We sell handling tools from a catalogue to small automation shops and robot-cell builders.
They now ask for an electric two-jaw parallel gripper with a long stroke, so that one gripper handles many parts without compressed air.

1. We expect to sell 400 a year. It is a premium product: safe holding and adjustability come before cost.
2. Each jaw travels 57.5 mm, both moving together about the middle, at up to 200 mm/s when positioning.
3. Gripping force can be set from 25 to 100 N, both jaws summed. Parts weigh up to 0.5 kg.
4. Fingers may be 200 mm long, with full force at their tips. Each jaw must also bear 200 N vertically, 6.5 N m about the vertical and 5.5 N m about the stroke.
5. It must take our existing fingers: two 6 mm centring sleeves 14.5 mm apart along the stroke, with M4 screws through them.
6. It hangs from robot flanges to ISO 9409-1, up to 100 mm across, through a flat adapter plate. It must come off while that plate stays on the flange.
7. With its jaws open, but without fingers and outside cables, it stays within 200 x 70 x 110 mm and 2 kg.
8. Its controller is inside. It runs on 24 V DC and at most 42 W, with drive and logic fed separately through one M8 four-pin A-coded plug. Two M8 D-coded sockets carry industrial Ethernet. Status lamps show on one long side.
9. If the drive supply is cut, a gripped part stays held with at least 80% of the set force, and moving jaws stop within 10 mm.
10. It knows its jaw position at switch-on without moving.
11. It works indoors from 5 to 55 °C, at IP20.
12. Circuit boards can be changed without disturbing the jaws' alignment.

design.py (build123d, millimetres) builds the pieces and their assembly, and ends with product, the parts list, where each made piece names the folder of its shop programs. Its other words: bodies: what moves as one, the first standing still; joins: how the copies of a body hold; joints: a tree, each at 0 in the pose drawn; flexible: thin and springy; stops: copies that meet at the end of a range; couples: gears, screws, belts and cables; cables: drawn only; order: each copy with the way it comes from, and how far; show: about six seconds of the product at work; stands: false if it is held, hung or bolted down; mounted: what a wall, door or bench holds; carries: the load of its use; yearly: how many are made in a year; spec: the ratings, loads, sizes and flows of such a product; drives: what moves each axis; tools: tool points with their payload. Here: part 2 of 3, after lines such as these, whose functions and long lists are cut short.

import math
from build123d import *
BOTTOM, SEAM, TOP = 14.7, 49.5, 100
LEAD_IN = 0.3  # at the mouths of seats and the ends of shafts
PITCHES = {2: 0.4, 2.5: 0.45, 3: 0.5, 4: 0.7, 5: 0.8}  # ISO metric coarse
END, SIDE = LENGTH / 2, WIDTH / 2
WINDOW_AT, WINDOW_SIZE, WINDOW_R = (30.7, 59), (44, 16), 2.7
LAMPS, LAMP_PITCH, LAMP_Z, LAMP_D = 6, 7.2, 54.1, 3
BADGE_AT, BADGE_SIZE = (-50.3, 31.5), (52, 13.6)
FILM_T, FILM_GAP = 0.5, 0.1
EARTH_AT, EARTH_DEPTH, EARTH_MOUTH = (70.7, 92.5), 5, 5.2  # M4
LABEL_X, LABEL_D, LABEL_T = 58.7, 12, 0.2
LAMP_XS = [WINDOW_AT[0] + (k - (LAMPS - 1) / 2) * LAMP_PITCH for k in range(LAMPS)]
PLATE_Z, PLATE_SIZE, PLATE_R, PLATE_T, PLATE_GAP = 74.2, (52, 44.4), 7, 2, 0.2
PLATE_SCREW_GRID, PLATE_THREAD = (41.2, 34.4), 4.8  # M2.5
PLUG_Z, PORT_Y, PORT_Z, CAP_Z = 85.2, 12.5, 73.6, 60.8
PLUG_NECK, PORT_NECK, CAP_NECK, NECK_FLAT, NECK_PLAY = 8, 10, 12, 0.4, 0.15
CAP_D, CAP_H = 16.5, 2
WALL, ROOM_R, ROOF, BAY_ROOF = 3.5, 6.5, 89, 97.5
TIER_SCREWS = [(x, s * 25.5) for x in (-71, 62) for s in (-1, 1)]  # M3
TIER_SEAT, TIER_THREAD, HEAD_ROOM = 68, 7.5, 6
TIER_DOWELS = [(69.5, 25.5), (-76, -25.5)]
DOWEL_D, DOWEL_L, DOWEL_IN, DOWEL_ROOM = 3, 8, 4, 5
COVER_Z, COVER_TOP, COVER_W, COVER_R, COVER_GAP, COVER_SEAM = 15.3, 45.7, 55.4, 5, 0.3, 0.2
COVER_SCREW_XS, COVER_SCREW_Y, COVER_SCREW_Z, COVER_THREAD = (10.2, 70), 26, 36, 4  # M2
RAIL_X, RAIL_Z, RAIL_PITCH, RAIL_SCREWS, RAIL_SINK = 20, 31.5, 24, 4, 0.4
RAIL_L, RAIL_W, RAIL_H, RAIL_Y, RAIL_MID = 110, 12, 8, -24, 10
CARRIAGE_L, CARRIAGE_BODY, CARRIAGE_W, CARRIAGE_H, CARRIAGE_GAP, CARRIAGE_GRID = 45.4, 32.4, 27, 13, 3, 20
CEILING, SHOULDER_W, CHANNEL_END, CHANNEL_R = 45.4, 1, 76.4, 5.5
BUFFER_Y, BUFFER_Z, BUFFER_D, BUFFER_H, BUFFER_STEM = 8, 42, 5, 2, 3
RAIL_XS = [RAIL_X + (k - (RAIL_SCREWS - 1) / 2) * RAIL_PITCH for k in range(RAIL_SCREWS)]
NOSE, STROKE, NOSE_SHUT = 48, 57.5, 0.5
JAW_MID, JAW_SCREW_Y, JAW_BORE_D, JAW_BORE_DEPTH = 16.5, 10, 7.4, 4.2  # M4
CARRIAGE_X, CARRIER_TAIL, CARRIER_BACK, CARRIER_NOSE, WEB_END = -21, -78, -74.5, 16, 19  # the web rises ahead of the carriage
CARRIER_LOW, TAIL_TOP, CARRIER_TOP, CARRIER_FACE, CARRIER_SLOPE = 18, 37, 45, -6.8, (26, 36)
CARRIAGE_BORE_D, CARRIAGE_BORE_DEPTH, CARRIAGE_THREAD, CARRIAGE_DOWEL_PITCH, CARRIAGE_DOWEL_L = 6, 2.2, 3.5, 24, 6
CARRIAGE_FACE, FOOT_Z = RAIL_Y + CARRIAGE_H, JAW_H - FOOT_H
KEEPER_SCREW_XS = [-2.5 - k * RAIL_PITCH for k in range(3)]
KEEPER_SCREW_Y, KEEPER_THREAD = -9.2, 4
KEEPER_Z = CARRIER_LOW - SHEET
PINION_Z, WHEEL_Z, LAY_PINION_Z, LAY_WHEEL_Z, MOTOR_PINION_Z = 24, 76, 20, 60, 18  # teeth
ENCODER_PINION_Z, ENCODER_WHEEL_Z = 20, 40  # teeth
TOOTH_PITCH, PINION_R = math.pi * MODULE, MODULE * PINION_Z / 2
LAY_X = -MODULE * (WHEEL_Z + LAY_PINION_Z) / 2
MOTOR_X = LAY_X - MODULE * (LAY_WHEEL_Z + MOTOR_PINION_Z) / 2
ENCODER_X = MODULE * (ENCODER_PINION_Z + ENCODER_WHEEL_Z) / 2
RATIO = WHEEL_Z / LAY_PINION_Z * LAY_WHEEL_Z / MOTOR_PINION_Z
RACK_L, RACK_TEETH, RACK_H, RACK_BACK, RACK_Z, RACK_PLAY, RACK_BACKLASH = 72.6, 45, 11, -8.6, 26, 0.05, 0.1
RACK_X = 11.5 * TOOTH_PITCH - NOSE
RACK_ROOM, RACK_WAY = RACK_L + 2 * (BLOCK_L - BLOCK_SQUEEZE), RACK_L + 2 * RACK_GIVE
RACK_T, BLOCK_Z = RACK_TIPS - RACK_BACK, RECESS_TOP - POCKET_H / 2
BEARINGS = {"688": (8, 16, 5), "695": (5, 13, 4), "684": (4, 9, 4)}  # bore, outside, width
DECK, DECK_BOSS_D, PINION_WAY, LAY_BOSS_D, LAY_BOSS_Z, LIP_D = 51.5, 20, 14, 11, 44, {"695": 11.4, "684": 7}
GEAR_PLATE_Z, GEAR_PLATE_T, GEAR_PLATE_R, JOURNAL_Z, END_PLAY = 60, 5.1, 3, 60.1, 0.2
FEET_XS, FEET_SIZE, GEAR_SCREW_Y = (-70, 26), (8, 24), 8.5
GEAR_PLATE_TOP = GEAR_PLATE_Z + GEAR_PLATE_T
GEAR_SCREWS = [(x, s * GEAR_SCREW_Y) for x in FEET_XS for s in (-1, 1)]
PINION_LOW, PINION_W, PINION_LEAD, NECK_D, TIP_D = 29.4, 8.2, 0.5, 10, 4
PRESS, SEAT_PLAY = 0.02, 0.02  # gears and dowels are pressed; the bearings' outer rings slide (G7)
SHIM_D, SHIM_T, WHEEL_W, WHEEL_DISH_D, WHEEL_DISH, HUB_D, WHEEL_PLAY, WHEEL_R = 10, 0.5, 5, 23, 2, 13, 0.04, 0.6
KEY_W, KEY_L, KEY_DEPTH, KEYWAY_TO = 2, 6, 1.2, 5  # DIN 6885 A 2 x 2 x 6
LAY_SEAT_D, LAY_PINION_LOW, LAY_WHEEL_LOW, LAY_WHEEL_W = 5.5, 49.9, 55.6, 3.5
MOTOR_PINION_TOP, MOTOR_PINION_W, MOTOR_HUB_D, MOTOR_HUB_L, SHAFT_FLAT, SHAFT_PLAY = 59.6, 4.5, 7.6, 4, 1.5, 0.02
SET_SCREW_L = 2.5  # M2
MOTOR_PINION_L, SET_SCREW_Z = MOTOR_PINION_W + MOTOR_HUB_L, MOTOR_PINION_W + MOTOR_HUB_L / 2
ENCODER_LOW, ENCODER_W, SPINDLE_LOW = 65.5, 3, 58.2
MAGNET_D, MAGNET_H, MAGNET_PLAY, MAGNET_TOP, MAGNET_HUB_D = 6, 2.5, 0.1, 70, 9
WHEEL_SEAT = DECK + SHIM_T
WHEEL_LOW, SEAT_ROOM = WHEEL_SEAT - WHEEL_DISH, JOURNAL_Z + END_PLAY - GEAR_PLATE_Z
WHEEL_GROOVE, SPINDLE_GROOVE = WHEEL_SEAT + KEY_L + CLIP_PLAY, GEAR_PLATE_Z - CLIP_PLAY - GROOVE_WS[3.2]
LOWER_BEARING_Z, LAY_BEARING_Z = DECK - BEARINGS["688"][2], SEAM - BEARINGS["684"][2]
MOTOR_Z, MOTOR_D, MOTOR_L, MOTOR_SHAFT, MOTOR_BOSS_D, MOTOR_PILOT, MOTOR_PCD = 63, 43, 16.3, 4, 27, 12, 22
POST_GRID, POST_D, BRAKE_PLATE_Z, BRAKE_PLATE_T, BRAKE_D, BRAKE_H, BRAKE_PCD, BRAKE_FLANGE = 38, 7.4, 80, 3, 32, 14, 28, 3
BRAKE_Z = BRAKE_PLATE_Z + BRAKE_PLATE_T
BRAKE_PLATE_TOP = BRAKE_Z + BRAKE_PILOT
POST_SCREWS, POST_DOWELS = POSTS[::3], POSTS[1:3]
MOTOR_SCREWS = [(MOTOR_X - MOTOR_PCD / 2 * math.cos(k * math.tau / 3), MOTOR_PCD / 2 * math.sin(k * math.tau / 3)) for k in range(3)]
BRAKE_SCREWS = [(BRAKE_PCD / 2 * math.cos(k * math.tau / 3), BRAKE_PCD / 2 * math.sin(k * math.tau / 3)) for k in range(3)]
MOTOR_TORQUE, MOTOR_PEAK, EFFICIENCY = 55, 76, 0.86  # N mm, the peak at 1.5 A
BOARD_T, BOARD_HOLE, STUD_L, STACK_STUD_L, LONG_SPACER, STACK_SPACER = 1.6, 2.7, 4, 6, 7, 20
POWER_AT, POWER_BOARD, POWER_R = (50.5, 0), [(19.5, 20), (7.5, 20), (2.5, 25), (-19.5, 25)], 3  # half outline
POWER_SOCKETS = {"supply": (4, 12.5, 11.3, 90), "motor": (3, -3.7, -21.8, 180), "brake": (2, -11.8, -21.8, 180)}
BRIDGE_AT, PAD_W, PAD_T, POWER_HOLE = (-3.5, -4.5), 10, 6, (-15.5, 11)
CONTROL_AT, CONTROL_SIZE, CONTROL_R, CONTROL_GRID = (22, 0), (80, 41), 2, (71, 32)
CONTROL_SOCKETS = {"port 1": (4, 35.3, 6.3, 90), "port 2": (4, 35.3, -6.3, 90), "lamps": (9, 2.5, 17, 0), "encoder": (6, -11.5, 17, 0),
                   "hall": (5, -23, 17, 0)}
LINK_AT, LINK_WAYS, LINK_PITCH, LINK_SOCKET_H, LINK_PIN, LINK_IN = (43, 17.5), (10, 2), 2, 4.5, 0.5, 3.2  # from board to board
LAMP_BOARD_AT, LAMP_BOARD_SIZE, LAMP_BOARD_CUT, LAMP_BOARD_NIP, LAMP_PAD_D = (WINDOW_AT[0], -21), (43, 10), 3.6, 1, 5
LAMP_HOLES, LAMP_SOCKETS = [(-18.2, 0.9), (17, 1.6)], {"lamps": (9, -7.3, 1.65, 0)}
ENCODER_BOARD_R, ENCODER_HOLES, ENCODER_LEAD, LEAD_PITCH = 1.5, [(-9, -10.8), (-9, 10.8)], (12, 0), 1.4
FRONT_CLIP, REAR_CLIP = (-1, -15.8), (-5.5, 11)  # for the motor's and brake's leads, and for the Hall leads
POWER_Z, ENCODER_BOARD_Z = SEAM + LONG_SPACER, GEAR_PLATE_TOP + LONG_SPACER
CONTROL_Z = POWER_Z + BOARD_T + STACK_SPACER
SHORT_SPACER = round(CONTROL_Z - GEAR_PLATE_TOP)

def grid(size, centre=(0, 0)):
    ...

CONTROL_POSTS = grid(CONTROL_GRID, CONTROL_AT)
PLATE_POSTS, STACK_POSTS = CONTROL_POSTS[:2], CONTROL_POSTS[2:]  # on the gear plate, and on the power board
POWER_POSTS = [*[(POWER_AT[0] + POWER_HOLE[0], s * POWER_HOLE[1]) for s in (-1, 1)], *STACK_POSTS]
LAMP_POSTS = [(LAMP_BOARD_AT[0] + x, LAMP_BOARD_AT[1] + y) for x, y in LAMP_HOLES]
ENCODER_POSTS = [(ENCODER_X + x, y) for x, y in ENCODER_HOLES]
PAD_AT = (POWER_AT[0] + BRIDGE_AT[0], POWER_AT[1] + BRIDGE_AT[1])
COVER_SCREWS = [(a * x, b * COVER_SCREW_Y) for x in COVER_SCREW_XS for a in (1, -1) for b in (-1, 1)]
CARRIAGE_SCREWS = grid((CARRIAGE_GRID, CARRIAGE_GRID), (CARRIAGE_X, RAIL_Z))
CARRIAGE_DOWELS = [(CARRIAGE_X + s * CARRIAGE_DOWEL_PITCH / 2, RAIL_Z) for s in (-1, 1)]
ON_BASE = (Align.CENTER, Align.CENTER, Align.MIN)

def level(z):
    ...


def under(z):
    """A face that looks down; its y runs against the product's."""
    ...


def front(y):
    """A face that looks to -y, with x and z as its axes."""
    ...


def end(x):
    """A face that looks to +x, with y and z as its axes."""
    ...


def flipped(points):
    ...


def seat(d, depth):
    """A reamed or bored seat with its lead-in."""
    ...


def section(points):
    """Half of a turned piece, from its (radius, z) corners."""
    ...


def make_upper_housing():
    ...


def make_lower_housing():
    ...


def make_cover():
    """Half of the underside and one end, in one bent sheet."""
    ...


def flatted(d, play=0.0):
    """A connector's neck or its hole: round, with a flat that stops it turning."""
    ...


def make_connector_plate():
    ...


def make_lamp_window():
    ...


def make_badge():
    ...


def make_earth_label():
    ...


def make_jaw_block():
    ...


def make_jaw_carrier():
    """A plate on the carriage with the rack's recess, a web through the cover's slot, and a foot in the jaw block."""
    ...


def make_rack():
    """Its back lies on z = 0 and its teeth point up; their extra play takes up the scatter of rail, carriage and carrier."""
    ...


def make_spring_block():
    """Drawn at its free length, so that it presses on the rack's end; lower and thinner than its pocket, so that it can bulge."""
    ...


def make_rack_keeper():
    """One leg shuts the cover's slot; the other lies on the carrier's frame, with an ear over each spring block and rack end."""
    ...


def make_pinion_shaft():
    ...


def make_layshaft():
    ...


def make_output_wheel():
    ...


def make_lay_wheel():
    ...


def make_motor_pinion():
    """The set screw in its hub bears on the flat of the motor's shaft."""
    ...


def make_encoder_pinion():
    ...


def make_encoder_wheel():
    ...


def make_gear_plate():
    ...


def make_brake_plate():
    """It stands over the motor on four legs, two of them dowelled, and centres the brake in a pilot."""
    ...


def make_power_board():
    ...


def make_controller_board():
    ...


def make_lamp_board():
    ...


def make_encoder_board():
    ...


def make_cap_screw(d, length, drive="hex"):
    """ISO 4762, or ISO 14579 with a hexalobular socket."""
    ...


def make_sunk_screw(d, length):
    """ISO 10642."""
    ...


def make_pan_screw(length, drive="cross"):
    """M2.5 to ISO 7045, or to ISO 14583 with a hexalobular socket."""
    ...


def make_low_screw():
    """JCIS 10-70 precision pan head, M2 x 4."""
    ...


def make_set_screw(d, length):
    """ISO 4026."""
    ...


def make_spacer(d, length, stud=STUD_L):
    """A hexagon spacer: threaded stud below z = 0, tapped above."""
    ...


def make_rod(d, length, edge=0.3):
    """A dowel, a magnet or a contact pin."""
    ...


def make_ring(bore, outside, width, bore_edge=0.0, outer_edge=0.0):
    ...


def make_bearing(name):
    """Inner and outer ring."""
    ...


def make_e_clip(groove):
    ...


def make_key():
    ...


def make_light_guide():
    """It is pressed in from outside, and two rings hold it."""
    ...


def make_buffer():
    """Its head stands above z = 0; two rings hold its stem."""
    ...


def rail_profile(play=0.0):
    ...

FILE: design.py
def make_rail():
    """Along x, on z = 0, tapped from below."""
    with BuildPart() as part:
        extrude(rail_profile(), amount=RAIL_L / 2, both=True)
        with Locations(under(0)), Locations(*[(x - RAIL_MID, 0) for x in RAIL_XS]):
            Hole(2, RAIL_H)
    return part.part


def make_carriage():
    """A steel body between two end caps with their seals."""
    with BuildPart() as part:
        with Locations((0, 0, CARRIAGE_GAP)):
            Box(CARRIAGE_BODY, CARRIAGE_W, CARRIAGE_H - CARRIAGE_GAP, align=ON_BASE)
            Box(CARRIAGE_L, CARRIAGE_W - 0.6, CARRIAGE_H - CARRIAGE_GAP - 0.4, align=ON_BASE)
        extrude(rail_profile(0.03), amount=CARRIAGE_L, both=True, mode=Mode.SUBTRACT)
        with Locations(level(CARRIAGE_H)), GridLocations(CARRIAGE_GRID, CARRIAGE_GRID, 2, 2):
            Hole(1.5, CARRIAGE_THREAD)
        with Locations(level(CARRIAGE_H)), GridLocations(CARRIAGE_DOWEL_PITCH, 0, 2, 1):
            seat(DOWEL_D - PRESS, DOWEL_IN)
    return part.part


def make_motor_stator():
    """Flange with pilot, Hall board with its lead tab, bearing tube and twelve wound teeth; the face is z = 0."""
    with BuildPart() as part:
        revolve(section([(MOTOR_SHAFT / 2 + 0.03, -1.5), (MOTOR_PILOT / 2 - LEAD_IN, -1.5), (MOTOR_PILOT / 2, -1.2), (MOTOR_PILOT / 2, 0),
                         (MOTOR_BOSS_D / 2, 0), (MOTOR_BOSS_D / 2, 4.5), (MOTOR_D / 2, 4.5), (MOTOR_D / 2, 5.7), (6.5, 5.7), (6.5, 14.4),
                         (MOTOR_SHAFT / 2 + 0.03, 14.4)]), Axis.Z)
        with Locations((20, 0, 4.5)):
            Box(11, 14, 1.2, align=(Align.MIN, Align.CENTER, Align.MIN))
        with Locations((27, 0, 5.7)):
            Box(6, 12, 3, align=ON_BASE)
        with BuildSketch(level(7.5)):
            with PolarLocations(11.5, 12):
                RectangleRounded(11.5, 4, 0.8)
        extrude(amount=6)
        with Locations(under(0)), Locations(*[(x - MOTOR_X, y) for x, y in MOTOR_SCREWS]):
            Hole(1.5, 4)
    return part.part


def make_motor_rotor():
    """The magnet bell, and the shaft that stands out at both ends, each with a flat."""
    low, high = MOTOR_PINION_TOP - MOTOR_PINION_L - MOTOR_Z, BRAKE_Z + 7 - MOTOR_Z
    with BuildPart() as part:
        revolve(section([(0, low), (MOTOR_SHAFT / 2 - LEAD_IN, low), (MOTOR_SHAFT / 2, low + LEAD_IN), (MOTOR_SHAFT / 2, 14.45), (3, 14.45), (3, 15),
                         (17.9, 15), (17.9, 6.5), (MOTOR_D / 2 - 0.1, 6.5), (MOTOR_D / 2 - 0.1, MOTOR_L - 0.6), (MOTOR_D / 2 - 0.7, MOTOR_L),
                         (MOTOR_SHAFT / 2, MOTOR_L), (MOTOR_SHAFT / 2, high - LEAD_IN), (MOTOR_SHAFT / 2 - LEAD_IN, high), (0, high)]), Axis.Z)
        with Locations((-SHAFT_FLAT, 0, low), (-SHAFT_FLAT, 0, high)):
            Box(1, MOTOR_SHAFT, 14, align=(Align.MAX, Align.CENTER, Align.CENTER), mode=Mode.SUBTRACT)
    return part.part


def make_brake_body():
    """Friction plate, armature and coil body, with three notches for its screws."""
    with BuildPart() as part:
        revolve(section([(6, 0), (BRAKE_D / 2, 0), (BRAKE_D / 2, BRAKE_H), (6, BRAKE_H), (6, 3.3), (11.3, 3.3), (11.3, 1.9), (6, 1.9)]), Axis.Z)
        with BuildSketch(level(BRAKE_FLANGE)):
            with PolarLocations(BRAKE_PCD / 2 + 1, 3):
                SlotCenterToCenter(2, 4.4)
        extrude(amount=BRAKE_H, mode=Mode.SUBTRACT)
        with Locations(*BRAKE_SCREWS):
            Hole(1.15)
    return part.part


def make_brake_disc():
    """The lined disc on its hub, whose bore has a flat."""
    # A leaf spring between them lets the disc float without backlash
    with BuildPart() as part:
        revolve(section([(0, 0.5), (4.5, 0.5), (4.5, 1.95), (11, 1.95), (11, 3.25), (4.5, 3.25), (4.5, 6.5), (0, 6.5)]), Axis.Z)
        with BuildSketch():
            Circle(MOTOR_SHAFT / 2 + SHAFT_PLAY)
            with Locations((-SHAFT_FLAT - SHAFT_PLAY, 0)):
                Rectangle(1, MOTOR_SHAFT, align=(Align.MAX, Align.CENTER), mode=Mode.SUBTRACT)
        extrude(amount=BRAKE_H, mode=Mode.SUBTRACT)
    return part.part


# Bought connectors, M8 x 1 with four ways; z = 0 is the outside of the plate

INLET_CONTACTS = [(-1.7, 0.5), (1.7, 0.5), (-1.08, -1.45), (1.08, -1.45)]  # A-coded, IEC 61076-2-104
PORT_CONTACTS, PORT_KEYS = grid((2.7, 2.7)), [(1.2, 1), (0.8, -1)]  # D-coded, IEC 61076-2-114; each keyway's width and side
NECK_L, TAIL_L, NUT_H = 6, 7.5, 2.5


def make_plug_shell():
    with BuildPart() as part:
        with BuildSketch():
            RegularPolygon(5.25, 6, major_radius=False, rotation=90)
        extrude(amount=2.5)
        crests = [p for k in range(3) for p in ((4, 3.3 + 1.4 * k), (3.6, 3.7 + 1.4 * k), (4, 4.1 + 1.4 * k))]
        revolve(section([(0, 2.5), (4, 2.5), *crests, (4, 7.6), (3.75, 7.9), (3.75, 10.7), (0, 10.7)]), Axis.Z)
        extrude(flatted(PLUG_NECK), amount=NECK_L, dir=(0, 0, -1))
        Hole(3.1)
        with Locations(level(10.7)):
            Hole(3.55, 3)
    return part.part


def make_plug_insert():
    with BuildPart() as part:
        revolve(section([(0, -NECK_L), (3.1, -NECK_L), (3.1, 7.7), (3.55, 7.7), (3.55, 10.7), (2.9, 10.7), (2.9, 4.5), (0, 4.5)]), Axis.Z)
        with Locations(*INLET_CONTACTS):
            Hole(0.5)
    return part.part


def make_port_shell():
    with BuildPart() as part:
        with BuildSketch():
            RegularPolygon(7.35, 6, major_radius=False)
        extrude(amount=4.8)
        revolve(section([(0, 0), (8.3, 0), (8.3, 2.5), (6.5, 4.8), (0, 4.8)]), Axis.Z, mode=Mode.INTERSECT)
        revolve(section([(0, 4.8), (6.5, 4.8), (6.5, 9), (6.2, 9.3), (0, 9.3)]), Axis.Z)
        extrude(flatted(PORT_NECK), amount=NECK_L, dir=(0, 0, -1))
        with Locations(level(9.3)):
            CounterSinkHole(4, 4.6, 9.3, 90)
        Hole(3.5)
    return part.part


def make_port_insert():
    with BuildPart() as part:
        revolve(section([(0, -TAIL_L), (3.5, -TAIL_L), (3.5, 0), (4, 0), (4, 2), (2.8, 2), (2.8, 8.6), (0, 8.6)]), Axis.Z)
        with Locations(level(8.6)), Locations(*PORT_CONTACTS):
            Hole(0.5, 6)
        with BuildSketch(level(8.6)):
            for width, side in PORT_KEYS:
                with Locations((0, side * 2.8)):
                    Rectangle(width, 1.2)
        extrude(amount=-6, mode=Mode.SUBTRACT)
    return part.part


def make_panel_nut(d, across):
    with BuildPart() as part:
        with BuildSketch():
            RegularPolygon(across / 2, 6, major_radius=False, rotation=90)
        extrude(amount=NUT_H)
        Hole(d / 2)
    return part.part


def make_service_cap():
    """A hollow push-in plug whose barb catches behind the plate."""
    neck = CAP_NECK / 2 - 0.05
    with BuildPart() as part:
        revolve(section([(0, 0), (neck - 1, 0), (neck - 1, -4.5), (neck - 0.4, -4.5), (neck + 0.35, -PLATE_T - 0.5), (neck, -PLATE_T - 0.05),
                         (neck, 0), (CAP_D / 2, 0), (CAP_D / 2, CAP_H), (0, CAP_H)]), Axis.Z)
        fillet(part.edges().group_by(Axis.Z)[-1], 0.9)
    return part.part


SERIES = {"PH": (2, 3.9, 4.5, 6, 8), "GH": (1.25, 4.5, 4.25, 4.05, 7.3)}  # JST: pitch, length over the ways, depth, height, mated height
SOCKET_KINDS = [("Supply", "PH", 4, "side-entry"), ("Motor", "PH", 3, "upright"), ("Brake", "PH", 2, "upright"), ("Lamp", "GH", 9, "upright"),
                ("Encoder", "GH", 6, "upright"), ("Hall", "GH", 5, "upright"), ("Network", "GH", 4, "side-entry")]


def make_header(series, count):
    """A board socket with a keyway in one wall; its mouth looks along z."""
    pitch, extra, depth, high, _ = SERIES[series]
    with BuildPart() as part:
        Box(pitch * (count - 1) + extra, depth, high, align=ON_BASE)
        with BuildSketch(level(1)):
            Rectangle(pitch * (count - 1) + extra - 1.2, depth - 1.2)
            Rectangle(1.4, depth, align=(Align.CENTER, Align.MIN))
        extrude(amount=high, mode=Mode.SUBTRACT)
    return part.part


def make_lead_plug(series, count):
    """The crimp housing at the end of a lead, with its key; it is a little tight in its socket."""
    pitch, extra, depth, _, mated = SERIES[series]
    with BuildPart() as part:
        with BuildSketch(level(1)):
            Rectangle(pitch * (count - 1) + extra - 1.2, depth - 1.16)
            Rectangle(1.3, depth / 2, align=(Align.CENTER, Align.MIN))
        extrude(amount=mated - 1)
    return part.part


def make_link_plug():
    """A stacking header: two rows of square pins through two strips."""
    reach = STACK_SPACER - LINK_SOCKET_H
    with BuildPart() as part:
        with Locations((0, 0, 0), (0, 0, reach - 2)):
            Box(*[n * LINK_PITCH for n in LINK_WAYS], 1.5, align=ON_BASE)
        with GridLocations(LINK_PITCH, LINK_PITCH, *LINK_WAYS):
            Box(LINK_PIN, LINK_PIN, reach + LINK_IN, align=ON_BASE)
    return part.part


def make_link_socket():
    with BuildPart() as part:
        Box(*[n * LINK_PITCH for n in LINK_WAYS], LINK_SOCKET_H, align=ON_BASE)
        with BuildSketch(level(LINK_SOCKET_H)):
            with GridLocations(LINK_PITCH, LINK_PITCH, *LINK_WAYS):
                Rectangle(LINK_PIN + 0.1, LINK_PIN + 0.1)
        extrude(amount=-LINK_IN - 0.8, mode=Mode.SUBTRACT)
    return part.part


def make_heat_pad():
    """Drawn at its free thickness; the power board squeezes it by a sixth."""
    with BuildPart() as part:
        Box(PAD_W, PAD_W, PAD_T, align=ON_BASE)
    return part.part


def make_lead_clip():
    """A self-adhesive saddle; the leads go in through its slit and run along x."""
    with BuildPart() as part:
        Box(6, 6.4, 6, align=ON_BASE)
        with BuildSketch(end(0)):
            with Locations((0, 3)):
                RectangleRounded(5, 4.4, 0.6)
                Rectangle(1, 4, align=(Align.CENTER, Align.MIN))
        extrude(amount=3, both=True, mode=Mode.SUBTRACT)
    return part.part


# Places

SIDES = [Location(), Rot(0, 0, 180)]
JAWS = [side * Pos(NOSE, 0, 0) for side in SIDES]
DOWN = Rot(180, 0, 0)
ON_WALL = Plane((0, RAIL_Y, RAIL_Z), (1, 0, 0), (0, 1, 0)).location
IN_RECESS, IN_POCKETS = (Plane((RACK_X, RACK_BACK, z), (1, 0, 0), (0, 1, 0)).location for z in (RACK_Z + RACK_H / 2, BLOCK_Z))
ON_CARRIER = Plane((0, CARRIER_FACE - CARRIAGE_BORE_DEPTH, 0), (1, 0, 0), (0, 1, 0)).location
ON_ROTOR = Pos(MOTOR_X, 0) * Rot(0, 0, 180 / MOTOR_PINION_Z)
ON_FRONT, ON_END = front(-SIDE).location, end(END).location
PLUG_PLACE, PORT_PLACES = ON_END * Pos(0, PLUG_Z), [ON_END * Pos(y, PORT_Z) for y in (-PORT_Y, PORT_Y)]
POWER_PLACE, LAMP_PLACE = Pos(*POWER_AT, POWER_Z), Pos(*LAMP_BOARD_AT, DECK)
CONTROL_PLACE = Pos(*CONTROL_AT, CONTROL_Z)
ENCODER_PLACE = Pos(ENCODER_X, 0, ENCODER_BOARD_Z + BOARD_T) * DOWN


def socket(board, sockets, name):
    _, x, y, angle = sockets[name]
    return board * Pos(x, y, BOARD_T) * Rot(0, 0, angle)


def side_entry(place, series):
    """The socket lies on its long side, and its place is the middle of its back."""
    return place * Pos(0, 0, SERIES[series][2] / 2) * Rot(90, 0, 0)


SUPPLY = side_entry(socket(POWER_PLACE, POWER_SOCKETS, "supply"), "PH")
MOTOR, BRAKE = (socket(POWER_PLACE, POWER_SOCKETS, name) for name in ("motor", "brake"))
PORT_1, PORT_2 = (side_entry(socket(CONTROL_PLACE, CONTROL_SOCKETS, name), "GH") for name in ("port 1", "port 2"))
CONTROL_LAMPS, ENCODER, HALL = (socket(CONTROL_PLACE, CONTROL_SOCKETS, name) for name in ("lamps", "encoder", "hall"))
LAMP_LINK = socket(LAMP_PLACE, LAMP_SOCKETS, "lamps")

if __name__ == "__main__":
    cover, jaw, carrier, rack, keeper = make_cover(), make_jaw_block(), make_jaw_carrier(), make_rack(), make_rack_keeper()
    block, rail, carriage, buffer, low_screw = make_spring_block(), make_rail(), make_carriage(), make_buffer(), make_low_screw()
    rings = {name: make_bearing(name) for name in BEARINGS}
    small_bearings = [Pos(LAY_X, 0, LAY_BEARING_Z), Pos(LAY_X, 0, JOURNAL_Z), Pos(ENCODER_X, 0, GEAR_PLATE_Z)]
    board_screw, long_spacer, short_dowel = make_pan_screw(5), make_spacer(2.5, LONG_SPACER), make_rod(DOWEL_D, CARRIAGE_DOWEL_L)
    assembly = Compound(children=[
        make_upper_housing(),  # Upper housing-1
        make_lower_housing(),  # Lower housing-1
        *[side * cover for side in SIDES],  # Cover
        *[Pos(*p, COVER_Z) * DOWN * low_screw for p in COVER_SCREWS],  # Low screw
        *[side * ON_END * Pos(y, COVER_SCREW_Z) * low_screw for side in SIDES for y in (-COVER_SCREW_Y, COVER_SCREW_Y)],  # Low screw
        *[Pos(*p, TIER_SEAT) * make_cap_screw(3, 25) for p in TIER_SCREWS],  # Tier screw
        *[Pos(*p, SEAM - DOWEL_IN) * make_rod(DOWEL_D, DOWEL_L) for p in TIER_DOWELS],  # Dowel
        *[Pos(x, 0, DECK - DOWEL_IN) * make_rod(DOWEL_D, DOWEL_L) for x in FEET_XS],  # Dowel
        ON_FRONT * Pos(*WINDOW_AT, -FILM_T) * make_lamp_window(),  # Lamp window-1
        ON_FRONT * Pos(*BADGE_AT, -FILM_T) * make_badge(),  # Badge-1
        ON_FRONT * Pos(LABEL_X, EARTH_AT[1]) * make_earth_label(),  # Earth label-1
        *[ON_FRONT * Pos(x, LAMP_Z, -WALL) * make_light_guide() for x in LAMP_XS],  # Light guide
        # Guides and jaws
        *[side * ON_WALL * Pos(RAIL_MID, 0) * rail for side in SIDES],  # Rail
        *[side * ON_FRONT * Pos(x, RAIL_Z, -RAIL_SINK) * make_sunk_screw(4, 12) for side in SIDES for x in RAIL_XS],  # Rail screw
        *[side * Pos(CHANNEL_END, y, BUFFER_Z) * Rot(0, -90, 0) * buffer for side in SIDES for y in (-BUFFER_Y, BUFFER_Y)],  # Buffer
        *[at * ON_WALL * Pos(CARRIAGE_X, 0) * carriage for at in JAWS],  # Carriage
        *[at * front(CARRIAGE_FACE).location * Pos(*p, DOWEL_IN - CARRIAGE_DOWEL_L) * short_dowel for at in JAWS for p in CARRIAGE_DOWELS],  # Carriage dowel
        *[at * carrier for at in JAWS],  # Jaw carrier
        *[at * ON_CARRIER * Pos(p) * make_cap_screw(3, 5) for at in JAWS for p in flipped(CARRIAGE_SCREWS)],  # Carriage screw
        *[at * IN_RECESS * rack for at in JAWS],  # Rack
        *[at * IN_POCKETS * side * Pos(-RACK_ROOM / 2, 0) * block for at in JAWS for side in SIDES],  # Spring block
        *[at * keeper for at in JAWS],  # Rack keeper
        *[at * Pos(x, KEEPER_SCREW_Y, KEEPER_Z) * DOWN * low_screw for at in JAWS for x in KEEPER_SCREW_XS],  # Low screw
        *[at * jaw for at in JAWS],  # Jaw block
        *[at * Pos(JAW_MID, y, JAW_BORE_DEPTH) * DOWN * make_cap_screw(4, 10, "star") for at in JAWS for y in (-JAW_SCREW_Y, JAW_SCREW_Y)],  # Jaw screw
        # Gear train
        Pos(0, 0, PINION_LOW) * make_pinion_shaft(),  # Pinion shaft-1
        Pos(0, 0, LOWER_BEARING_Z) * rings["688"][0],  # Bearing 688 inner-1
        Pos(0, 0, LOWER_BEARING_Z) * rings["688"][1],  # Bearing 688 outer-1
        Pos(0, 0, DECK) * make_ring(BEARINGS["688"][0], SHIM_D, SHIM_T),  # Shim-1
        end(BEARINGS["688"][0] / 2 - KEY_DEPTH).location * Pos(0, WHEEL_SEAT + KEY_L / 2) * make_key(),  # Key-1
        Pos(0, 0, WHEEL_LOW) * make_output_wheel(),  # Output wheel-1
        Pos(0, 0, WHEEL_GROOVE) * make_e_clip(6),  # Wheel clip-1
        Pos(0, 0, JOURNAL_Z) * rings["695"][0],  # Bearing 695 inner-1
        Pos(0, 0, JOURNAL_Z) * rings["695"][1],  # Bearing 695 outer-1
        Pos(LAY_X, 0, LAY_BEARING_Z) * Rot(0, 0, 180 / LAY_PINION_Z) * make_layshaft(),  # Layshaft-1
        Pos(LAY_X, 0, LAY_WHEEL_LOW) * make_lay_wheel(),  # Lay wheel-1
        *[at * rings["684"][0] for at in small_bearings],  # Bearing 684 inner
        *[at * rings["684"][1] for at in small_bearings],  # Bearing 684 outer
        make_gear_plate(),  # Gear plate-1
        *[Pos(*p, GEAR_PLATE_TOP - 3) * make_cap_screw(3, 16) for p in GEAR_SCREWS],  # Gear plate screw
        # Motor, brake and encoder
        Pos(MOTOR_X, 0, MOTOR_Z) * make_motor_stator(),  # Motor stator-1
        ON_ROTOR * Pos(0, 0, MOTOR_Z) * make_motor_rotor(),  # Motor rotor-1
        ON_ROTOR * Pos(0, 0, MOTOR_PINION_TOP) * DOWN * make_motor_pinion(),  # Motor pinion-1
        ON_ROTOR * Pos(-SHAFT_FLAT - SET_SCREW_L, 0, MOTOR_PINION_TOP - SET_SCREW_Z) * Rot(0, -90, 0) * make_set_screw(2, SET_SCREW_L),  # Set screw-1
        *[Pos(*p, GEAR_PLATE_Z) * DOWN * make_sunk_screw(3, 6) for p in MOTOR_SCREWS],  # Motor screw
        *[Pos(*p, GEAR_PLATE_Z) * make_rod(DOWEL_D, DOWEL_L) for p in POST_DOWELS],  # Dowel
        make_brake_plate(),  # Brake plate-1
        *[Pos(*p, BRAKE_PLATE_TOP) * make_cap_screw(3, 25) for p in POST_SCREWS],  # Post screw
        Pos(MOTOR_X, 0, BRAKE_Z) * make_brake_body(),  # Brake body-1
        ON_ROTOR * Pos(0, 0, BRAKE_Z) * make_brake_disc(),  # Brake disc-1
        *[Pos(MOTOR_X + x, y, BRAKE_Z + BRAKE_FLANGE) * make_cap_screw(2, 6) for x, y in BRAKE_SCREWS],  # Brake screw
        Pos(0, 0, ENCODER_LOW) * make_encoder_pinion(),  # Encoder pinion-1
        Pos(ENCODER_X, 0, SPINDLE_LOW) * Rot(0, 0, 180 / ENCODER_WHEEL_Z) * make_encoder_wheel(),  # Encoder wheel-1
        Pos(ENCODER_X, 0, SPINDLE_GROOVE) * Rot(0, 0, 90) * make_e_clip(3.2),  # Encoder clip-1
        Pos(ENCODER_X, 0, MAGNET_TOP - MAGNET_H) * make_rod(MAGNET_D, MAGNET_H, 0.2),  # Magnet-1
        # Boards
        POWER_PLACE * make_power_board(),  # Power board-1
        CONTROL_PLACE * make_controller_board(),  # Controller board-1
        LAMP_PLACE * make_lamp_board(),  # Lamp board-1
        ENCODER_PLACE * make_encoder_board(),  # Encoder board-1
        Pos(*PAD_AT, DECK) * make_heat_pad(),  # Heat pad-1
        *[Pos(*p, SEAM) * long_spacer for p in POWER_POSTS],  # Long spacer
        *[Pos(*p, GEAR_PLATE_TOP) * long_spacer for p in ENCODER_POSTS],  # Long spacer
        *[Pos(*p, GEAR_PLATE_TOP) * make_spacer(2.5, SHORT_SPACER) for p in PLATE_POSTS],  # Short spacer
        *[Pos(*p, POWER_Z + BOARD_T) * make_spacer(2.5, STACK_SPACER, STACK_STUD_L) for p in STACK_POSTS],  # Stack spacer
        *[Pos(*p, POWER_Z + BOARD_T) * board_screw for p in POWER_POSTS[:2]],  # Board screw
        *[Pos(*p, ENCODER_BOARD_Z + BOARD_T) * board_screw for p in ENCODER_POSTS],  # Board screw
        *[Pos(*p, CONTROL_Z + BOARD_T) * board_screw for p in CONTROL_POSTS],  # Board screw
        *[Pos(*p, DECK + BOARD_T) * make_cap_screw(2, 6) for p in LAMP_POSTS],  # Lamp board screw
        *[Pos(*p, GEAR_PLATE_TOP) * make_lead_clip() for p in (FRONT_CLIP, REAR_CLIP)],  # Lead clip
        SUPPLY * make_header("PH", 4),  # Supply socket-1
        SUPPLY * make_lead_plug("PH", 4),  # Supply plug-1
        MOTOR * make_header("PH", 3),  # Motor socket-1
        MOTOR * make_lead_plug("PH", 3),  # Motor plug-1
        BRAKE * make_header("PH", 2),  # Brake socket-1
        BRAKE * make_lead_plug("PH", 2),  # Brake plug-1
        Pos(*LINK_AT, POWER_Z + BOARD_T) * make_link_plug(),  # Link plug-1
        Pos(*LINK_AT, CONTROL_Z) * DOWN * make_link_socket(),  # Link socket-1
        *[at * make_header("GH", 9) for at in (LAMP_LINK, CONTROL_LAMPS)],  # Lamp socket
        *[at * make_lead_plug("GH", 9) for at in (LAMP_LINK, CONTROL_LAMPS)],  # Lamp plug
        ENCODER * make_header("GH", 6),  # Encoder socket-1
        ENCODER * make_lead_plug("GH", 6),  # Encoder plug-1
        HALL * make_header("GH", 5),  # Hall socket-1
        HALL * make_lead_plug("GH", 5),  # Hall plug-1
        *[at * make_header("GH", 4) for at in (PORT_1, PORT_2)],  # Network socket
        *[at * make_lead_plug("GH", 4) for at in (PORT_1, PORT_2)],  # Network plug
        # Connector plate
        ON_END * Pos(0, PLATE_Z, -PLATE_T) * make_connector_plate(),  # Connector plate-1
        *[ON_END * Pos(p) * make_pan_screw(6, "star") for p in grid(PLATE_SCREW_GRID, (0, PLATE_Z))],  # Plate screw
        PLUG_PLACE * make_plug_shell(),  # Power inlet shell-1
        PLUG_PLACE * make_plug_insert(),  # Power inlet insert-1
        *[PLUG_PLACE * Pos(x, y, -TAIL_L) * make_rod(1, TAIL_L + 10, 0.2) for x, y in INLET_CONTACTS],  # Power inlet pin
        PLUG_PLACE * Pos(0, 0, -PLATE_T - NUT_H) * Rot(0, 0, 30) * make_panel_nut(PLUG_NECK, 10),  # Inlet nut-1
        *[at * make_port_shell() for at in PORT_PLACES],  # Network port shell
        *[at * make_port_insert() for at in PORT_PLACES],  # Network port insert
        *[at * Pos(0, 0, -PLATE_T - NUT_H) * make_panel_nut(PORT_NECK, 13) for at in PORT_PLACES],  # Port nut
        ON_END * Pos(0, CAP_Z) * make_service_cap(),  # Service cap-1
    ])


def copies(piece, *numbers):
    return [f"{piece}-{n}" for n in numbers or (1,)]


def made(folder, material, finish):
    return {"folder": folder, "material": material, "finish": finish}


def thread(male, d, start, stop, pitch=None):
    return {"male": male, "d": d, "pitch": pitch or PITCHES[d], "from": list(start), "to": list(stop)}


def spacer(d, length, grams, stud=STUD_L):
    return {"bought": f"hexagon spacer M{d} x {length}, male-female", "material": "brass", "finish": "nickel", "grams": grams,
            "threads": [thread(True, d, (0, 0, 0), (0, 0, -stud)), thread(False, d, (0, 0, length), (0, 0, length - min(length - 0.8, 6)))]}


def connector(part):
    return {"bought": part, "material": "PA6", "finish": "#ece6d6 plastic", "grams": 0.3}


def put(names, way, travel):
    return {"put": names, "from": way, "travel": travel}


def lead(d, colour, *way):
    """A lead through points, each with its direction."""
    return {"d": d, "finish": f"{colour} plastic", "through": [["body", [round(v, 2) for v in at], list(along)] for at, along in way]}


def loom(d, colours, start, stop, *way):
    """Leads side by side. start and stop: their ends, and their direction there; way: middle, direction, and the way across them."""
    offsets = [(d + 0.05) * (k - (len(colours) - 1) / 2) for k in range(len(colours))]
    return [lead(d, colour, (first, start[1]), *[(Vector(at) + Vector(across) * offset, along) for at, along, across in way], (last, stop[1]))
            for colour, first, last, offset in zip(colours, start[0], stop[0], offsets)]


def way_in(place, series, count, k):
    """Where way k of a plug takes its lead."""
    pitch, *_, mated = SERIES[series]
    return tuple((place * Pos(pitch * (k - (count - 1) / 2), 0, mated)).position)


def ways(place, series, count):
    return [way_in(place, series, count, k) for k in range(count)]


UP, LOW, OUT, IN, REAR, FORE = (0, 0, 1), (0, 0, -1), (1, 0, 0), (-1, 0, 0), (0, 1, 0), (0, -1, 0)
CLEAR_ANODISED, BLACK_ANODISED, STAINLESS = "#c3c5c7 anodised", "#262626 anodised", "stainless steel"
GUIDE = "miniature linear guide, size 12, long ball carriage, rail 110; to order: rail tapped M4 from below at 24 pitch, two dowel holes in the carriage"
MOTOR_UNIT = "brushless flat motor 43 mm, 24 V 30 W, 55 mN m, with 3 to 24 V Hall sensors and rear shaft"
BRAKE_UNIT = "spring-applied brake 32 x 14, 24 V 3 W, 0.14 N m, closes in 20 ms"
INLET_UNIT, PORT_UNIT = "M8 panel plug, A-coded, 4 pins, 30 V 4 A", "M8 panel socket, D-coded, 4 ways, shielded, 100 Mbit/s"
GRIP = round(MOTOR_TORQUE * RATIO * EFFICIENCY / PINION_R)  # N, both jaws summed
TAB_X, TAB_Z = MOTOR_X + 27, MOTOR_Z + 7.2  # where the motor's leads leave it
TRAVEL = [NOSE_SHUT - NOSE, NOSE_SHUT + STROKE - NOSE]

LOOM_Y = 22.7  # where leads pass the controller board's edges


def round_edge(place, x, z):
    """A loom's way from under the controller board, round its rear edge, to a socket on top."""
    top = (place * Pos(0, 0, SERIES["GH"][-1])).position
    r = (LOOM_Y - top.Y) / 2
    return [((x, LOOM_Y - r, z), REAR, OUT), ((x, LOOM_Y, z + r), UP, OUT), ((top.X, LOOM_Y, top.Z), UP, OUT), ((top.X, LOOM_Y - r, top.Z + r), FORE, OUT)]


def jaw_side(n):
    """The copies that travel with jaw n."""
    return [*[f"{piece}-{n}" for piece in ("Carriage", "Jaw carrier", "Rack", "Rack keeper", "Jaw block")],
            *copies("Carriage screw", *range(4 * n - 3, 4 * n + 1)), *copies("Low screw", *range(10 + 3 * n, 13 + 3 * n)),
            *[name for piece in ("Carriage dowel", "Spring block", "Jaw screw") for name in copies(piece, 2 * n - 1, 2 * n)]]


def guide_steps(n, inward, outward):
    return [{"group": f"guide {n}", "steps": [
        {"put": [f"Rail-{n}", f"Carriage-{n}"]},
        put(copies("Carriage dowel", 2 * n - 1, 2 * n), inward, 8),
        put([f"Jaw carrier-{n}"], inward, 20),
        put(copies("Carriage screw", *range(4 * n - 3, 4 * n + 1)), inward, 12),
        put(copies("Spring block", 2 * n - 1, 2 * n), inward, 10),
        put([f"Rack-{n}"], inward, 10),  # greased
        put([f"Rack keeper-{n}"], inward, 25),
        put(copies("Low screw", *range(10 + 3 * n, 13 + 3 * n)), LOW, 15)]},
        put([f"@guide {n}"], LOW, 45),
        put(copies("Rail screw", *range(4 * n - 3, 4 * n + 1)), outward, 15)]


def board_group(name, sockets, *below):
    return {"group": name.lower(), "steps": [{"put": [f"{name}-1"]}, put(sockets, UP, 10), *[put([part], LOW, 10) for part in below]]}


POWER_PLUGS, END_PLUGS = ["Motor {}-1", "Brake {}-1"], ["Supply {}-1", "Network {}-1", "Network {}-2"]
CONTROL_PLUGS = ["Lamp {}-2", "Encoder {}-1", "Hall {}-1"]


def named(kind, names):
    return [name.format(kind) for name in names]


ON_POWER = [*named("socket", POWER_PLUGS + END_PLUGS[:1]), "Link plug-1"]
ON_CONTROL = named("socket", CONTROL_PLUGS + END_PLUGS[1:])

product = {
    "name": "Electric two-jaw long-stroke gripper",
    "yearly": 400,
    "pieces": {
        "Upper housing": made("upper_housing", "aluminium 6061-T6", CLEAR_ANODISED),
        "Lower housing": made("lower_housing", "aluminium 6061-T6", CLEAR_ANODISED),
        "Cover": made("cover", "stainless steel 304", STAINLESS),
        "Connector plate": made("connector_plate", "stainless steel 304", STAINLESS),
        "Lamp window": made("lamp_window", "PET", "black plastic"),
        "Badge": made("badge", "PET", "#173a66 plastic"),
        "Earth label": made("earth_label", "PET", "#ecdc55 plastic"),
        "Jaw block": made("jaw_block", "aluminium 7075-T6", BLACK_ANODISED),
        "Jaw carrier": made("jaw_carrier", "alloy steel 42CrMo4", "blackened steel"),  # 260 MPa at the rated moments, under half of what it endures
        "Rack": made("rack", "case-hardening steel 16MnCr5", "steel"),
        "Rack keeper": made("rack_keeper", "steel DC01", "blackened steel"),
        "Spring block": made("spring_block", "rubber NBR", "black rubber"),
        "Pinion shaft": made("pinion_shaft", "case-hardening steel 16MnCr5", "steel"),
        "Output wheel": made("output_wheel", "case-hardening steel 16MnCr5", "steel"),
        "Layshaft": made("layshaft", "case-hardening steel 16MnCr5", "steel"),
        "Lay wheel": made("lay_wheel", "case-hardening steel 16MnCr5", "steel"),
        "Motor pinion": made("motor_pinion", "case-hardening steel 16MnCr5", "steel"),
        "Encoder pinion": made("encoder_pinion", "brass C360", "brass"),
        "Encoder wheel": made("encoder_wheel", "brass C360", "brass"),
        "Gear plate": made("gear_plate", "aluminium 6061-T6", "aluminium"),
        "Brake plate": made("brake_plate", "aluminium 6061-T6", "aluminium"),
        "Power board": made("power_board", "FR4", "green plastic"),
        "Controller board": made("controller_board", "FR4", "green plastic"),
        "Lamp board": made("lamp_board", "FR4", "green plastic"),
        "Encoder board": made("encoder_board", "FR4", "green plastic"),
        "Rail": {"bought": GUIDE, "material": "steel", "finish": "steel", "grams": 71,
                 "threads": [thread(False, 4, (x - RAIL_MID, 0, 0), (x - RAIL_MID, 0, RAIL_H)) for x in RAIL_XS]},
        "Carriage": {"bought": GUIDE, "material": "steel", "finish": "steel", "grams": 54,
                     "threads": [thread(False, 3, (*p, CARRIAGE_H), (*p, CARRIAGE_H - CARRIAGE_THREAD)) for p in grid((CARRIAGE_GRID, CARRIAGE_GRID))]},
        "Motor stator": {"bought": MOTOR_UNIT, "material": "steel", "finish": "copper", "grams": 40,
                         "threads": [thread(False, 3, (x - MOTOR_X, y, 0), (x - MOTOR_X, y, 4)) for x, y in MOTOR_SCREWS]},
        "Motor rotor": {"bought": MOTOR_UNIT, "material": "steel", "finish": "steel", "grams": 35},
        "Brake body": {"bought": BRAKE_UNIT, "material": "steel", "finish": "blackened steel", "grams": 55},
        "Brake disc": {"bought": BRAKE_UNIT, "material": "steel", "finish": "steel", "grams": 5},
        # Radial clearance MC5, 13 to 20 um: a k5 journal takes up 1 to 12 um of it
        **{f"Bearing {name} {ring}": {"bought": f"BEARING {name}"} for name in BEARINGS for ring in ("inner", "outer")},
        "Shim": {"bought": "bearing shim ring 8 x 10 x 0.5", "material": "steel", "finish": "steel", "grams": 0.1},
        "Key": {"bought": "parallel key DIN 6885 A 2 x 2 x 6", "material": "steel", "finish": "steel", "grams": 0.2},
        "Wheel clip": {"bought": "DIN6799 6"},
        "Encoder clip": {"bought": "DIN6799 3.2"},
        "Magnet": {"bought": "MAGNET 6x2.5"},  # magnetised across its diameter
        "Dowel": {"bought": "ISO2338 3x8"},
        "Carriage dowel": {"bought": "ISO2338 3x6"},
        "Buffer": {"bought": "push-in buffer 5 x 2, polyurethane", "material": "TPU", "finish": "#b5651d rubber", "grams": 0.1},
        "Light guide": {"bought": "press-in light guide 3 x 3.5", "material": "PC", "finish": "white plastic", "grams": 0.03},
        "Heat pad": {"bought": "self-adhesive thermal gap pad 10 x 10 x 6, 3 W/m K", "material": "silicone", "finish": "#7f9fbf rubber", "grams": 1.5},
        "Lead clip": {"bought": "self-adhesive cable clip 5 x 4.4", "material": "PA6", "finish": "black plastic", "grams": 0.2},
        # Every screw, spacer and panel nut is set with medium thread-lock
        "Low screw": {"bought": "precision pan head screw JCIS 10-70 M2x4", "material": "stainless steel", "finish": STAINLESS, "grams": 0.14,
                      "threads": [thread(True, 2, (0, 0, 0), (0, 0, -4))]},
        "Tier screw": {"bought": "ISO4762 M3x25"},
        "Rail screw": {"bought": "ISO10642 M4x12", "finish": STAINLESS},
        "Carriage screw": {"bought": "ISO4762 M3x5"},
        "Jaw screw": {"bought": "ISO4762 M4x10", "finish": STAINLESS},  # ISO 14579, the same head with a hexalobular socket
        "Gear plate screw": {"bought": "ISO4762 M3x16"},
        "Motor screw": {"bought": "ISO10642 M3x6"},
        "Set screw": {"bought": "ISO4026 M2x2.5"},
        "Post screw": {"bought": "ISO4762 M3x25"},
        "Brake screw": {"bought": "ISO4762 M2x6"},
        "Lamp board screw": {"bought": "ISO4762 M2x6"},
        "Board screw": {"bought": "ISO7045 M2.5x5"},
        "Plate screw": {"bought": "ISO7045 M2.5x6", "finish": STAINLESS},  # ISO 14583, the same head with a hexalobular socket
        "Long spacer": spacer(2.5, LONG_SPACER, 1.2),
        "Short spacer": spacer(2.5, SHORT_SPACER, 2.2),
        "Stack spacer": spacer(2.5, STACK_SPACER, 3.5, STACK_STUD_L),
        "Power inlet shell": {"bought": INLET_UNIT, "material": "brass", "finish": "nickel", "grams": 4,
                              "threads": [thread(True, PLUG_NECK, (0, 0, 0), (0, 0, -NECK_L), 0.5)]},
        "Power inlet insert": {"bought": INLET_UNIT, "material": "PA6", "finish": "black plastic", "grams": 0.5},
        "Power inlet pin": {"bought": INLET_UNIT, "material": "brass", "finish": "gold", "grams": 0.1},
        "Inlet nut": {"bought": "panel nut M8x0.5, 10 across flats", "material": "brass", "finish": "nickel", "grams": 0.8,
                      "threads": [thread(False, PLUG_NECK, (0, 0, 0), (0, 0, NUT_H), 0.5)]},
        "Network port shell": {"bought": PORT_UNIT, "material": "brass", "finish": "nickel", "grams": 9,
                               "threads": [thread(True, PORT_NECK, (0, 0, 0), (0, 0, -NECK_L), 0.75), thread(False, 8, (0, 0, 9.3), (0, 0, 2), 1)]},
        "Network port insert": {"bought": PORT_UNIT, "material": "PA6", "finish": "black plastic", "grams": 0.8},
        "Port nut": {"bought": "panel nut M10x0.75, 13 across flats", "material": "brass", "finish": "nickel", "grams": 1.4,
                     "threads": [thread(False, PORT_NECK, (0, 0, 0), (0, 0, NUT_H), 0.75)]},
        "Service cap": {"bought": "push-in blanking plug for a 12 mm hole", "material": "LDPE", "finish": "black plastic", "grams": 0.6, "flexible": True},
        **{f"{use} socket": connector(f"JST {series} {count}-way {form} header") for use, series, count, form in SOCKET_KINDS},
        **{f"{use} plug": connector(f"JST {series} {count}-way plug") for use, series, count, _ in SOCKET_KINDS},
        "Link plug": {"bought": "board stacking header 2 x 10, 2 mm pitch, for boards 20 apart", "material": "brass", "finish": "gold", "grams": 1.3},
        "Link socket": {"bought": "board socket 2 x 10, 2 mm pitch", "material": "PA6", "finish": "black plastic", "grams": 0.6},
    },
    "bodies": {
        "body": ["Upper housing-1", "Lower housing-1"],
        "jaw A": jaw_side(1),
        "jaw B": jaw_side(2),
        "pinion": ["Pinion shaft-1", "Bearing 688 inner-1", "Shim-1", "Key-1", "Output wheel-1", "Wheel clip-1", "Bearing 695 inner-1", "Encoder pinion-1"],
        "layshaft": ["Layshaft-1", "Lay wheel-1", *copies("Bearing 684 inner", 1, 2)],
        "rotor": ["Motor rotor-1", "Motor pinion-1", "Set screw-1", "Brake disc-1"],
        "encoder wheel": ["Encoder wheel-1", "Bearing 684 inner-3", "Encoder clip-1", "Magnet-1"],
    },
    "joins": [
        ["Bearing 688 inner-1", "Pinion shaft-1", "press"], ["Bearing 695 inner-1", "Pinion shaft-1", "press"],
        ["Bearing 684 inner-1", "Layshaft-1", "press"], ["Bearing 684 inner-2", "Layshaft-1", "press"],
        ["Bearing 684 inner-3", "Encoder wheel-1", "press"],
        ["Bearing 684 outer-3", "Gear plate-1", "glue"],  # retaining compound; the other outer rings are shut in between shoulders
        ["Lay wheel-1", "Layshaft-1", "press"], ["Encoder pinion-1", "Pinion shaft-1", "press"],
        ["Motor pinion-1", "Motor rotor-1", "glue"],  # retaining compound, as well as the set screw
        ["Brake disc-1", "Motor rotor-1", "glue"],  # retaining compound fills the play at the hub's flat
        ["Magnet-1", "Encoder wheel-1", "glue"], ["Heat pad-1", "Lower housing-1", "glue"],
        *[[clip, "Gear plate-1", "glue"] for clip in copies("Lead clip", 1, 2)],
        # The panel connectors come whole, with their contacts moulded in
        ["Power inlet insert-1", "Power inlet shell-1", "press"],
        *[[pin, "Power inlet insert-1", "press"] for pin in copies("Power inlet pin", 1, 2, 3, 4)],
        *[[f"Network port insert-{n}", f"Network port shell-{n}", "press"] for n in (1, 2)],
        *[[name, "Lower housing-1", "press"] for name in (*copies("Dowel", 1, 2, 3, 4), *copies("Buffer", 1, 2, 3, 4))],
        *[[name, "Gear plate-1", "press"] for name in copies("Dowel", 5, 6)],
        *[[name, f"Carriage-{n}", "press"] for n in (1, 2) for name in copies("Carriage dowel", 2 * n - 1, 2 * n)],
        *[[name, "Upper housing-1", "press"] for name in copies("Light guide", *range(1, LAMPS + 1))],
        ["Lamp window-1", "Upper housing-1", "glue"], ["Earth label-1", "Upper housing-1", "glue"], ["Badge-1", "Lower housing-1", "glue"],
        ["Service cap-1", "Connector plate-1", "snap"],
        *[[name, "Power board-1", "solder"] for name in ON_POWER],
        *[[name, "Controller board-1", "solder"] for name in (*ON_CONTROL, "Link socket-1")],
        ["Lamp socket-1", "Lamp board-1", "solder"],
        # PH plugs hold by friction; GH plugs have a latch
        *[[name.format("plug"), name.format("socket"), "press"] for name in (*POWER_PLUGS, *CONTROL_PLUGS, *END_PLUGS, "Lamp {}-1")],
    ],
    "joints": [
        {"name": "jaw A", "type": "slide", "on": "body", "moves": "jaw A", "at": [NOSE + CARRIAGE_X, RAIL_Y + RAIL_H / 2, RAIL_Z], "axis": OUT, "range": TRAVEL},
        {"name": "jaw B", "type": "slide", "on": "body", "moves": "jaw B", "at": [-NOSE - CARRIAGE_X, -RAIL_Y - RAIL_H / 2, RAIL_Z], "axis": IN, "range": TRAVEL},
        {"name": "pinion", "type": "hinge", "on": "body", "moves": "pinion", "at": [0, 0, DECK], "axis": UP},
        {"name": "layshaft", "type": "hinge", "on": "body", "moves": "layshaft", "at": [LAY_X, 0, LAY_WHEEL_LOW], "axis": UP},
        {"name": "rotor", "type": "hinge", "on": "body", "moves": "rotor", "at": [MOTOR_X, 0, MOTOR_Z], "axis": UP},
        {"name": "encoder wheel", "type": "hinge", "on": "body", "moves": "encoder wheel", "at": [ENCODER_X, 0, MOTOR_Z], "axis": UP},
    ],
    "couples": [
        {"follows": "pinion", "drive": "jaw A", "ratio": math.degrees(1 / PINION_R), "between": ["Pinion shaft-1", "Rack-1"]},
        {"follows": "jaw B", "drive": "pinion", "ratio": math.radians(PINION_R), "between": ["Rack-2", "Pinion shaft-1"]},
        {"follows": "layshaft", "drive": "pinion", "ratio": -WHEEL_Z / LAY_PINION_Z, "between": ["Layshaft-1", "Output wheel-1"]},
        {"follows": "rotor", "drive": "layshaft", "ratio": -LAY_WHEEL_Z / MOTOR_PINION_Z, "between": ["Motor pinion-1", "Lay wheel-1"]},
        {"follows": "encoder wheel", "drive": "pinion", "ratio": -ENCODER_PINION_Z / ENCODER_WHEEL_Z, "between": ["Encoder wheel-1", "Encoder pinion-1"]},
    ],
    # The ranges end by software; the buffers stand 0.4 beyond them
    "stops": [
        {"joint": "jaw A", "at": TRAVEL[0], "between": ["Jaw carrier-1", "Buffer-4"]},
        {"joint": "jaw A", "at": TRAVEL[1], "between": ["Jaw carrier-1", "Buffer-1"]},
        {"joint": "jaw B", "at": TRAVEL[0], "between": ["Jaw carrier-2", "Buffer-2"]},
        {"joint": "jaw B", "at": TRAVEL[1], "between": ["Jaw carrier-2", "Buffer-3"]},
    ],
    # 200 mm/s is for positioning. The controller grips at 100 mm/s at most: the blocks then take the rotor's 0.24 J short of the shoulders.
    "drives": [{"joint": "jaw A", "by": ["Motor stator-1", "Motor rotor-1"], "rated": GRIP, "peak": round(GRIP * MOTOR_PEAK / MOTOR_TORQUE),
                "speed": 200, "brake": True}],
    "tools": [{"on": "Jaw block-1", "at": [NOSE + JAW_MID, 0, 0], "payload_kg": 0.5}],
    # Drive rail: 24 V, 1.5 A, brown and blue supply leads (0.22 mm2) -> 2 A slow fuse on the power board -> diode and 680 uF -> the
    #   three-phase bridge (2.5 A peak; three motor leads), with an enable for each phase and an amplified shunt in two of them.
    # Brake: 0.13 A, two leads, fed from ahead of that diode, so that neither the motor nor the capacitor can hold it released.
    # Stop: the cell's relay cuts the drive rail. Under 18 V a supervisor opens the brake's switch, whatever the controller does, and
    #   a 28 V suppressor quenches the coil: the brake is shut after 20 ms, or 7 mm from full speed. The 680 uF carry the motor at
    #   full grip, and the logic, for those 20 ms; then the motor is dead.
    # Logic rail: 24 V, 0.25 A, white and black supply leads -> 0.5 A fuse -> 3.3 V, 0.6 A converter on the power board.
    # 3.3 V rail: stacking header (with the bridge's inputs, currents, voltages, brake and service switches) -> controller board ->
    #   5 leads to the motor's Hall sensors, 6 to the encoder (SPI), 9 to the lamps. Each network port has two twisted pairs.
    # The connector plate's leads lie in a loop between the boards, so that it comes out by 50 before they are unplugged.
    "cables": [
        *loom(1.2, ("blue", "black", "white", "brown"), ([(END - TAIL_L, y, PLUG_Z + z) for y, z in sorted(INLET_CONTACTS)], IN), (ways(SUPPLY, "PH", 4)[::-1], IN),
              ((67.6, 0, 78.5), LOW, REAR), ((63, 0, 73.9), IN, REAR), ((49, -1.4, 73.9), IN, REAR), ((43, 4.6, 73), (0, 1, -0.2), OUT),
              ((49, 10.5, 71), (1, 0, -0.3), FORE), ((60, 10.5, 67.7), OUT, FORE), ((71, 11.3, 67.7), OUT, (0, -1.6, 0)), ((74.7, 11.3, 64), LOW, (0, -1.6, 0))),
        *[lead(1.1, colour, ((END - TAIL_L, s * (PORT_Y + 1.25 * k), PORT_Z), IN), ((62, s * (11.3 + 0.6 * k), 76.6), IN), ((55, s * (11.3 + 0.6 * k), 76.6), IN),
               ((50.7 - 0.6 * k, s * 8.15, 73.8), (0, -s, -0.9)), ((55, s * (5 - 0.6 * k), 71), OUT), ((65, s * (6.3 - 1.25 * k), 71), OUT),
               ((68.6, s * (6.3 - 1.25 * k), 74.6), UP), ((68.6, s * (6.3 - 1.25 * k), 78), UP), (way_in(port, "GH", 4, 1.5 - s * k), IN))
          for s, port in ((1, PORT_1), (-1, PORT_2)) for k, colour in ((-1, "yellow"), (1, "orange"))],
        *loom(1.2, ("red", "yellow", "black"), ([(TAB_X - 1.5 * k, -6, TAB_Z) for k in (-1, 0, 1)], FORE), (ways(MOTOR, "PH", 3), LOW),
              ((-11, -12, 69.6), (1, -0.5, -0.2), FORE), ((-3, FRONT_CLIP[1], 67.1), OUT, FORE), ((28, FRONT_CLIP[1], 67.1), OUT, FORE),
              ((36, -16.6, 71.4), (1, -0.1, 0.5), FORE), ((41.6, -18, 73.1), (0.88, -0.45, 0.05), (-0.7, -0.95, 0))),
        *loom(0.9, ("red", "blue"), ([(MOTOR_X + 13.9 + 0.25 * k, -8 + 0.43 * k, BRAKE_Z + 9) for k in (-1, 1)], (0.87, -0.5, 0)), (ways(BRAKE, "PH", 2)[::-1], LOW),
              ((-21, -11, 85), LOW, REAR), ((-21, -11, 78), LOW, REAR), ((-15, -11, 73), OUT, REAR), ((-3, FRONT_CLIP[1], 69.1), OUT, REAR),
              ((22, FRONT_CLIP[1], 69.1), OUT, REAR), ((32, -18, 73), (1, -0.5, 0), (0.45, 0.9, 0))),
        *loom(0.8, ("red", "black", "green", "blue", "white"), ([(TAB_X + k, 6, TAB_Z) for k in range(-2, 3)], REAR), (ways(HALL, "GH", 5), LOW),
              ((-11.6, REAR_CLIP[1], 68.9), (1, 0, -0.3), FORE), ((-8, REAR_CLIP[1], 68.1), OUT, FORE), ((-2.8, REAR_CLIP[1], 68.1), OUT, FORE),
              ((1.6, 15.4, 68.1), REAR, OUT), *round_edge(HALL, 1.6, 68.1)),
        *loom(0.7, ("red", "black", "yellow", "green", "blue", "white"),
              ([(ENCODER_X + ENCODER_LEAD[0], LEAD_PITCH * (k - 2.5), ENCODER_BOARD_Z + BOARD_T) for k in range(6)], UP), (ways(ENCODER, "GH", 6), LOW),
              ((24.4, 0, 76.3), IN, (0, 1.87, 0)), ((17, 0, 76.3), IN, REAR), ((12, 5, 76.3), REAR, OUT), *round_edge(ENCODER, 12, 76.3)),
        *loom(0.8, (*["grey"] * 4, "red", *["grey"] * 4), (ways(LAMP_LINK, "GH", 9), UP), (ways(CONTROL_LAMPS, "GH", 9), LOW),
              *[((LAMP_LINK.position.X, y, z), along, OUT) for y, z, along in (
                  (-LOOM_Y, 68, UP), (-LOOM_Y, 87, UP), (-19, 90.7, REAR), (13.3, 90.7, REAR))]),
    ],
    "order": [
        {"put": ["Lower housing-1"]},
        put(copies("Dowel", 1, 2, 3, 4), UP, 10),
        {"put": copies("Buffer", 1, 2), "path": [[-5, 0, 0], [0, 0, -35]]},
        {"put": copies("Buffer", 3, 4), "path": [[5, 0, 0], [0, 0, -35]]},
        *guide_steps(1, REAR, FORE),
        *guide_steps(2, FORE, REAR),
        put(["Bearing 684 inner-1", "Bearing 684 outer-1"], UP, 12),
        {"group": "output shaft", "steps": [
            {"put": ["Pinion shaft-1"]},
            put(["Bearing 688 inner-1", "Bearing 688 outer-1"], UP, 25),
            put(["Shim-1"], UP, 20),
            put(["Key-1"], OUT, 6),
            put(["Output wheel-1"], UP, 22),
            put(["Wheel clip-1"], IN, 25),
            put(["Bearing 695 inner-1", "Bearing 695 outer-1"], UP, 12),
            put(["Encoder pinion-1"], UP, 10)]},
        put(["@output shaft"], UP, 30),  # with both jaws equally far out
        {"group": "layshaft", "steps": [{"put": ["Layshaft-1"]}, put(["Lay wheel-1"], UP, 10), put(["Bearing 684 inner-2", "Bearing 684 outer-2"], UP, 8)]},
        put(["@layshaft"], UP, 25),
        board_group("Lamp board", ["Lamp socket-1"]),
        put(["@lamp board"], UP, 30),
        put(copies("Lamp board screw", 1, 2), UP, 25),
        {"group": "motor", "steps": [{"put": ["Motor stator-1", "Motor rotor-1"]}, put(["Motor pinion-1"], LOW, 12),
                                     put(["Set screw-1"], tuple(-(ON_ROTOR.x_axis.direction)), 6)]},
        {"group": "gear plate", "steps": [
            {"put": ["Gear plate-1"]},
            put(copies("Dowel", 5, 6), UP, 10),
            put(["Bearing 684 inner-3", "Bearing 684 outer-3"], LOW, 15),
            put(["Encoder wheel-1"], UP, 12),
            put(["Encoder clip-1"], FORE, 25),
            put(["Magnet-1"], UP, 6),
            put(["@motor"], UP, 20),
            put(copies("Motor screw", 1, 2, 3), LOW, 15),
            put(copies("Lead clip", 1, 2), UP, 8)]},
        put(["@gear plate"], UP, 25),
        put(copies("Gear plate screw", 1, 2, 3, 4), UP, 35),
        put(["Brake plate-1"], UP, 28),
        put(copies("Post screw", 1, 2), UP, 28),
        put(["Brake body-1", "Brake disc-1"], UP, 12),
        put(copies("Brake screw", 1, 2, 3), UP, 20),
        put([*copies("Long spacer", *range(1, 7)), *copies("Short spacer", 1, 2)], UP, 25),
        put(["Heat pad-1"], UP, 15),
        board_group("Power board", ON_POWER),
        put(["@power board"], UP, 25),
        put(["Encoder board-1"], UP, 15),
        put([*copies("Board screw", 1, 2, 3, 4), *copies("Stack spacer", 1, 2)], UP, 30),
        put(named("plug", [*POWER_PLUGS, "Lamp {}-1"]), UP, 20),
        board_group("Controller board", ON_CONTROL, "Link socket-1"),
        put(["@controller board"], UP, 25),
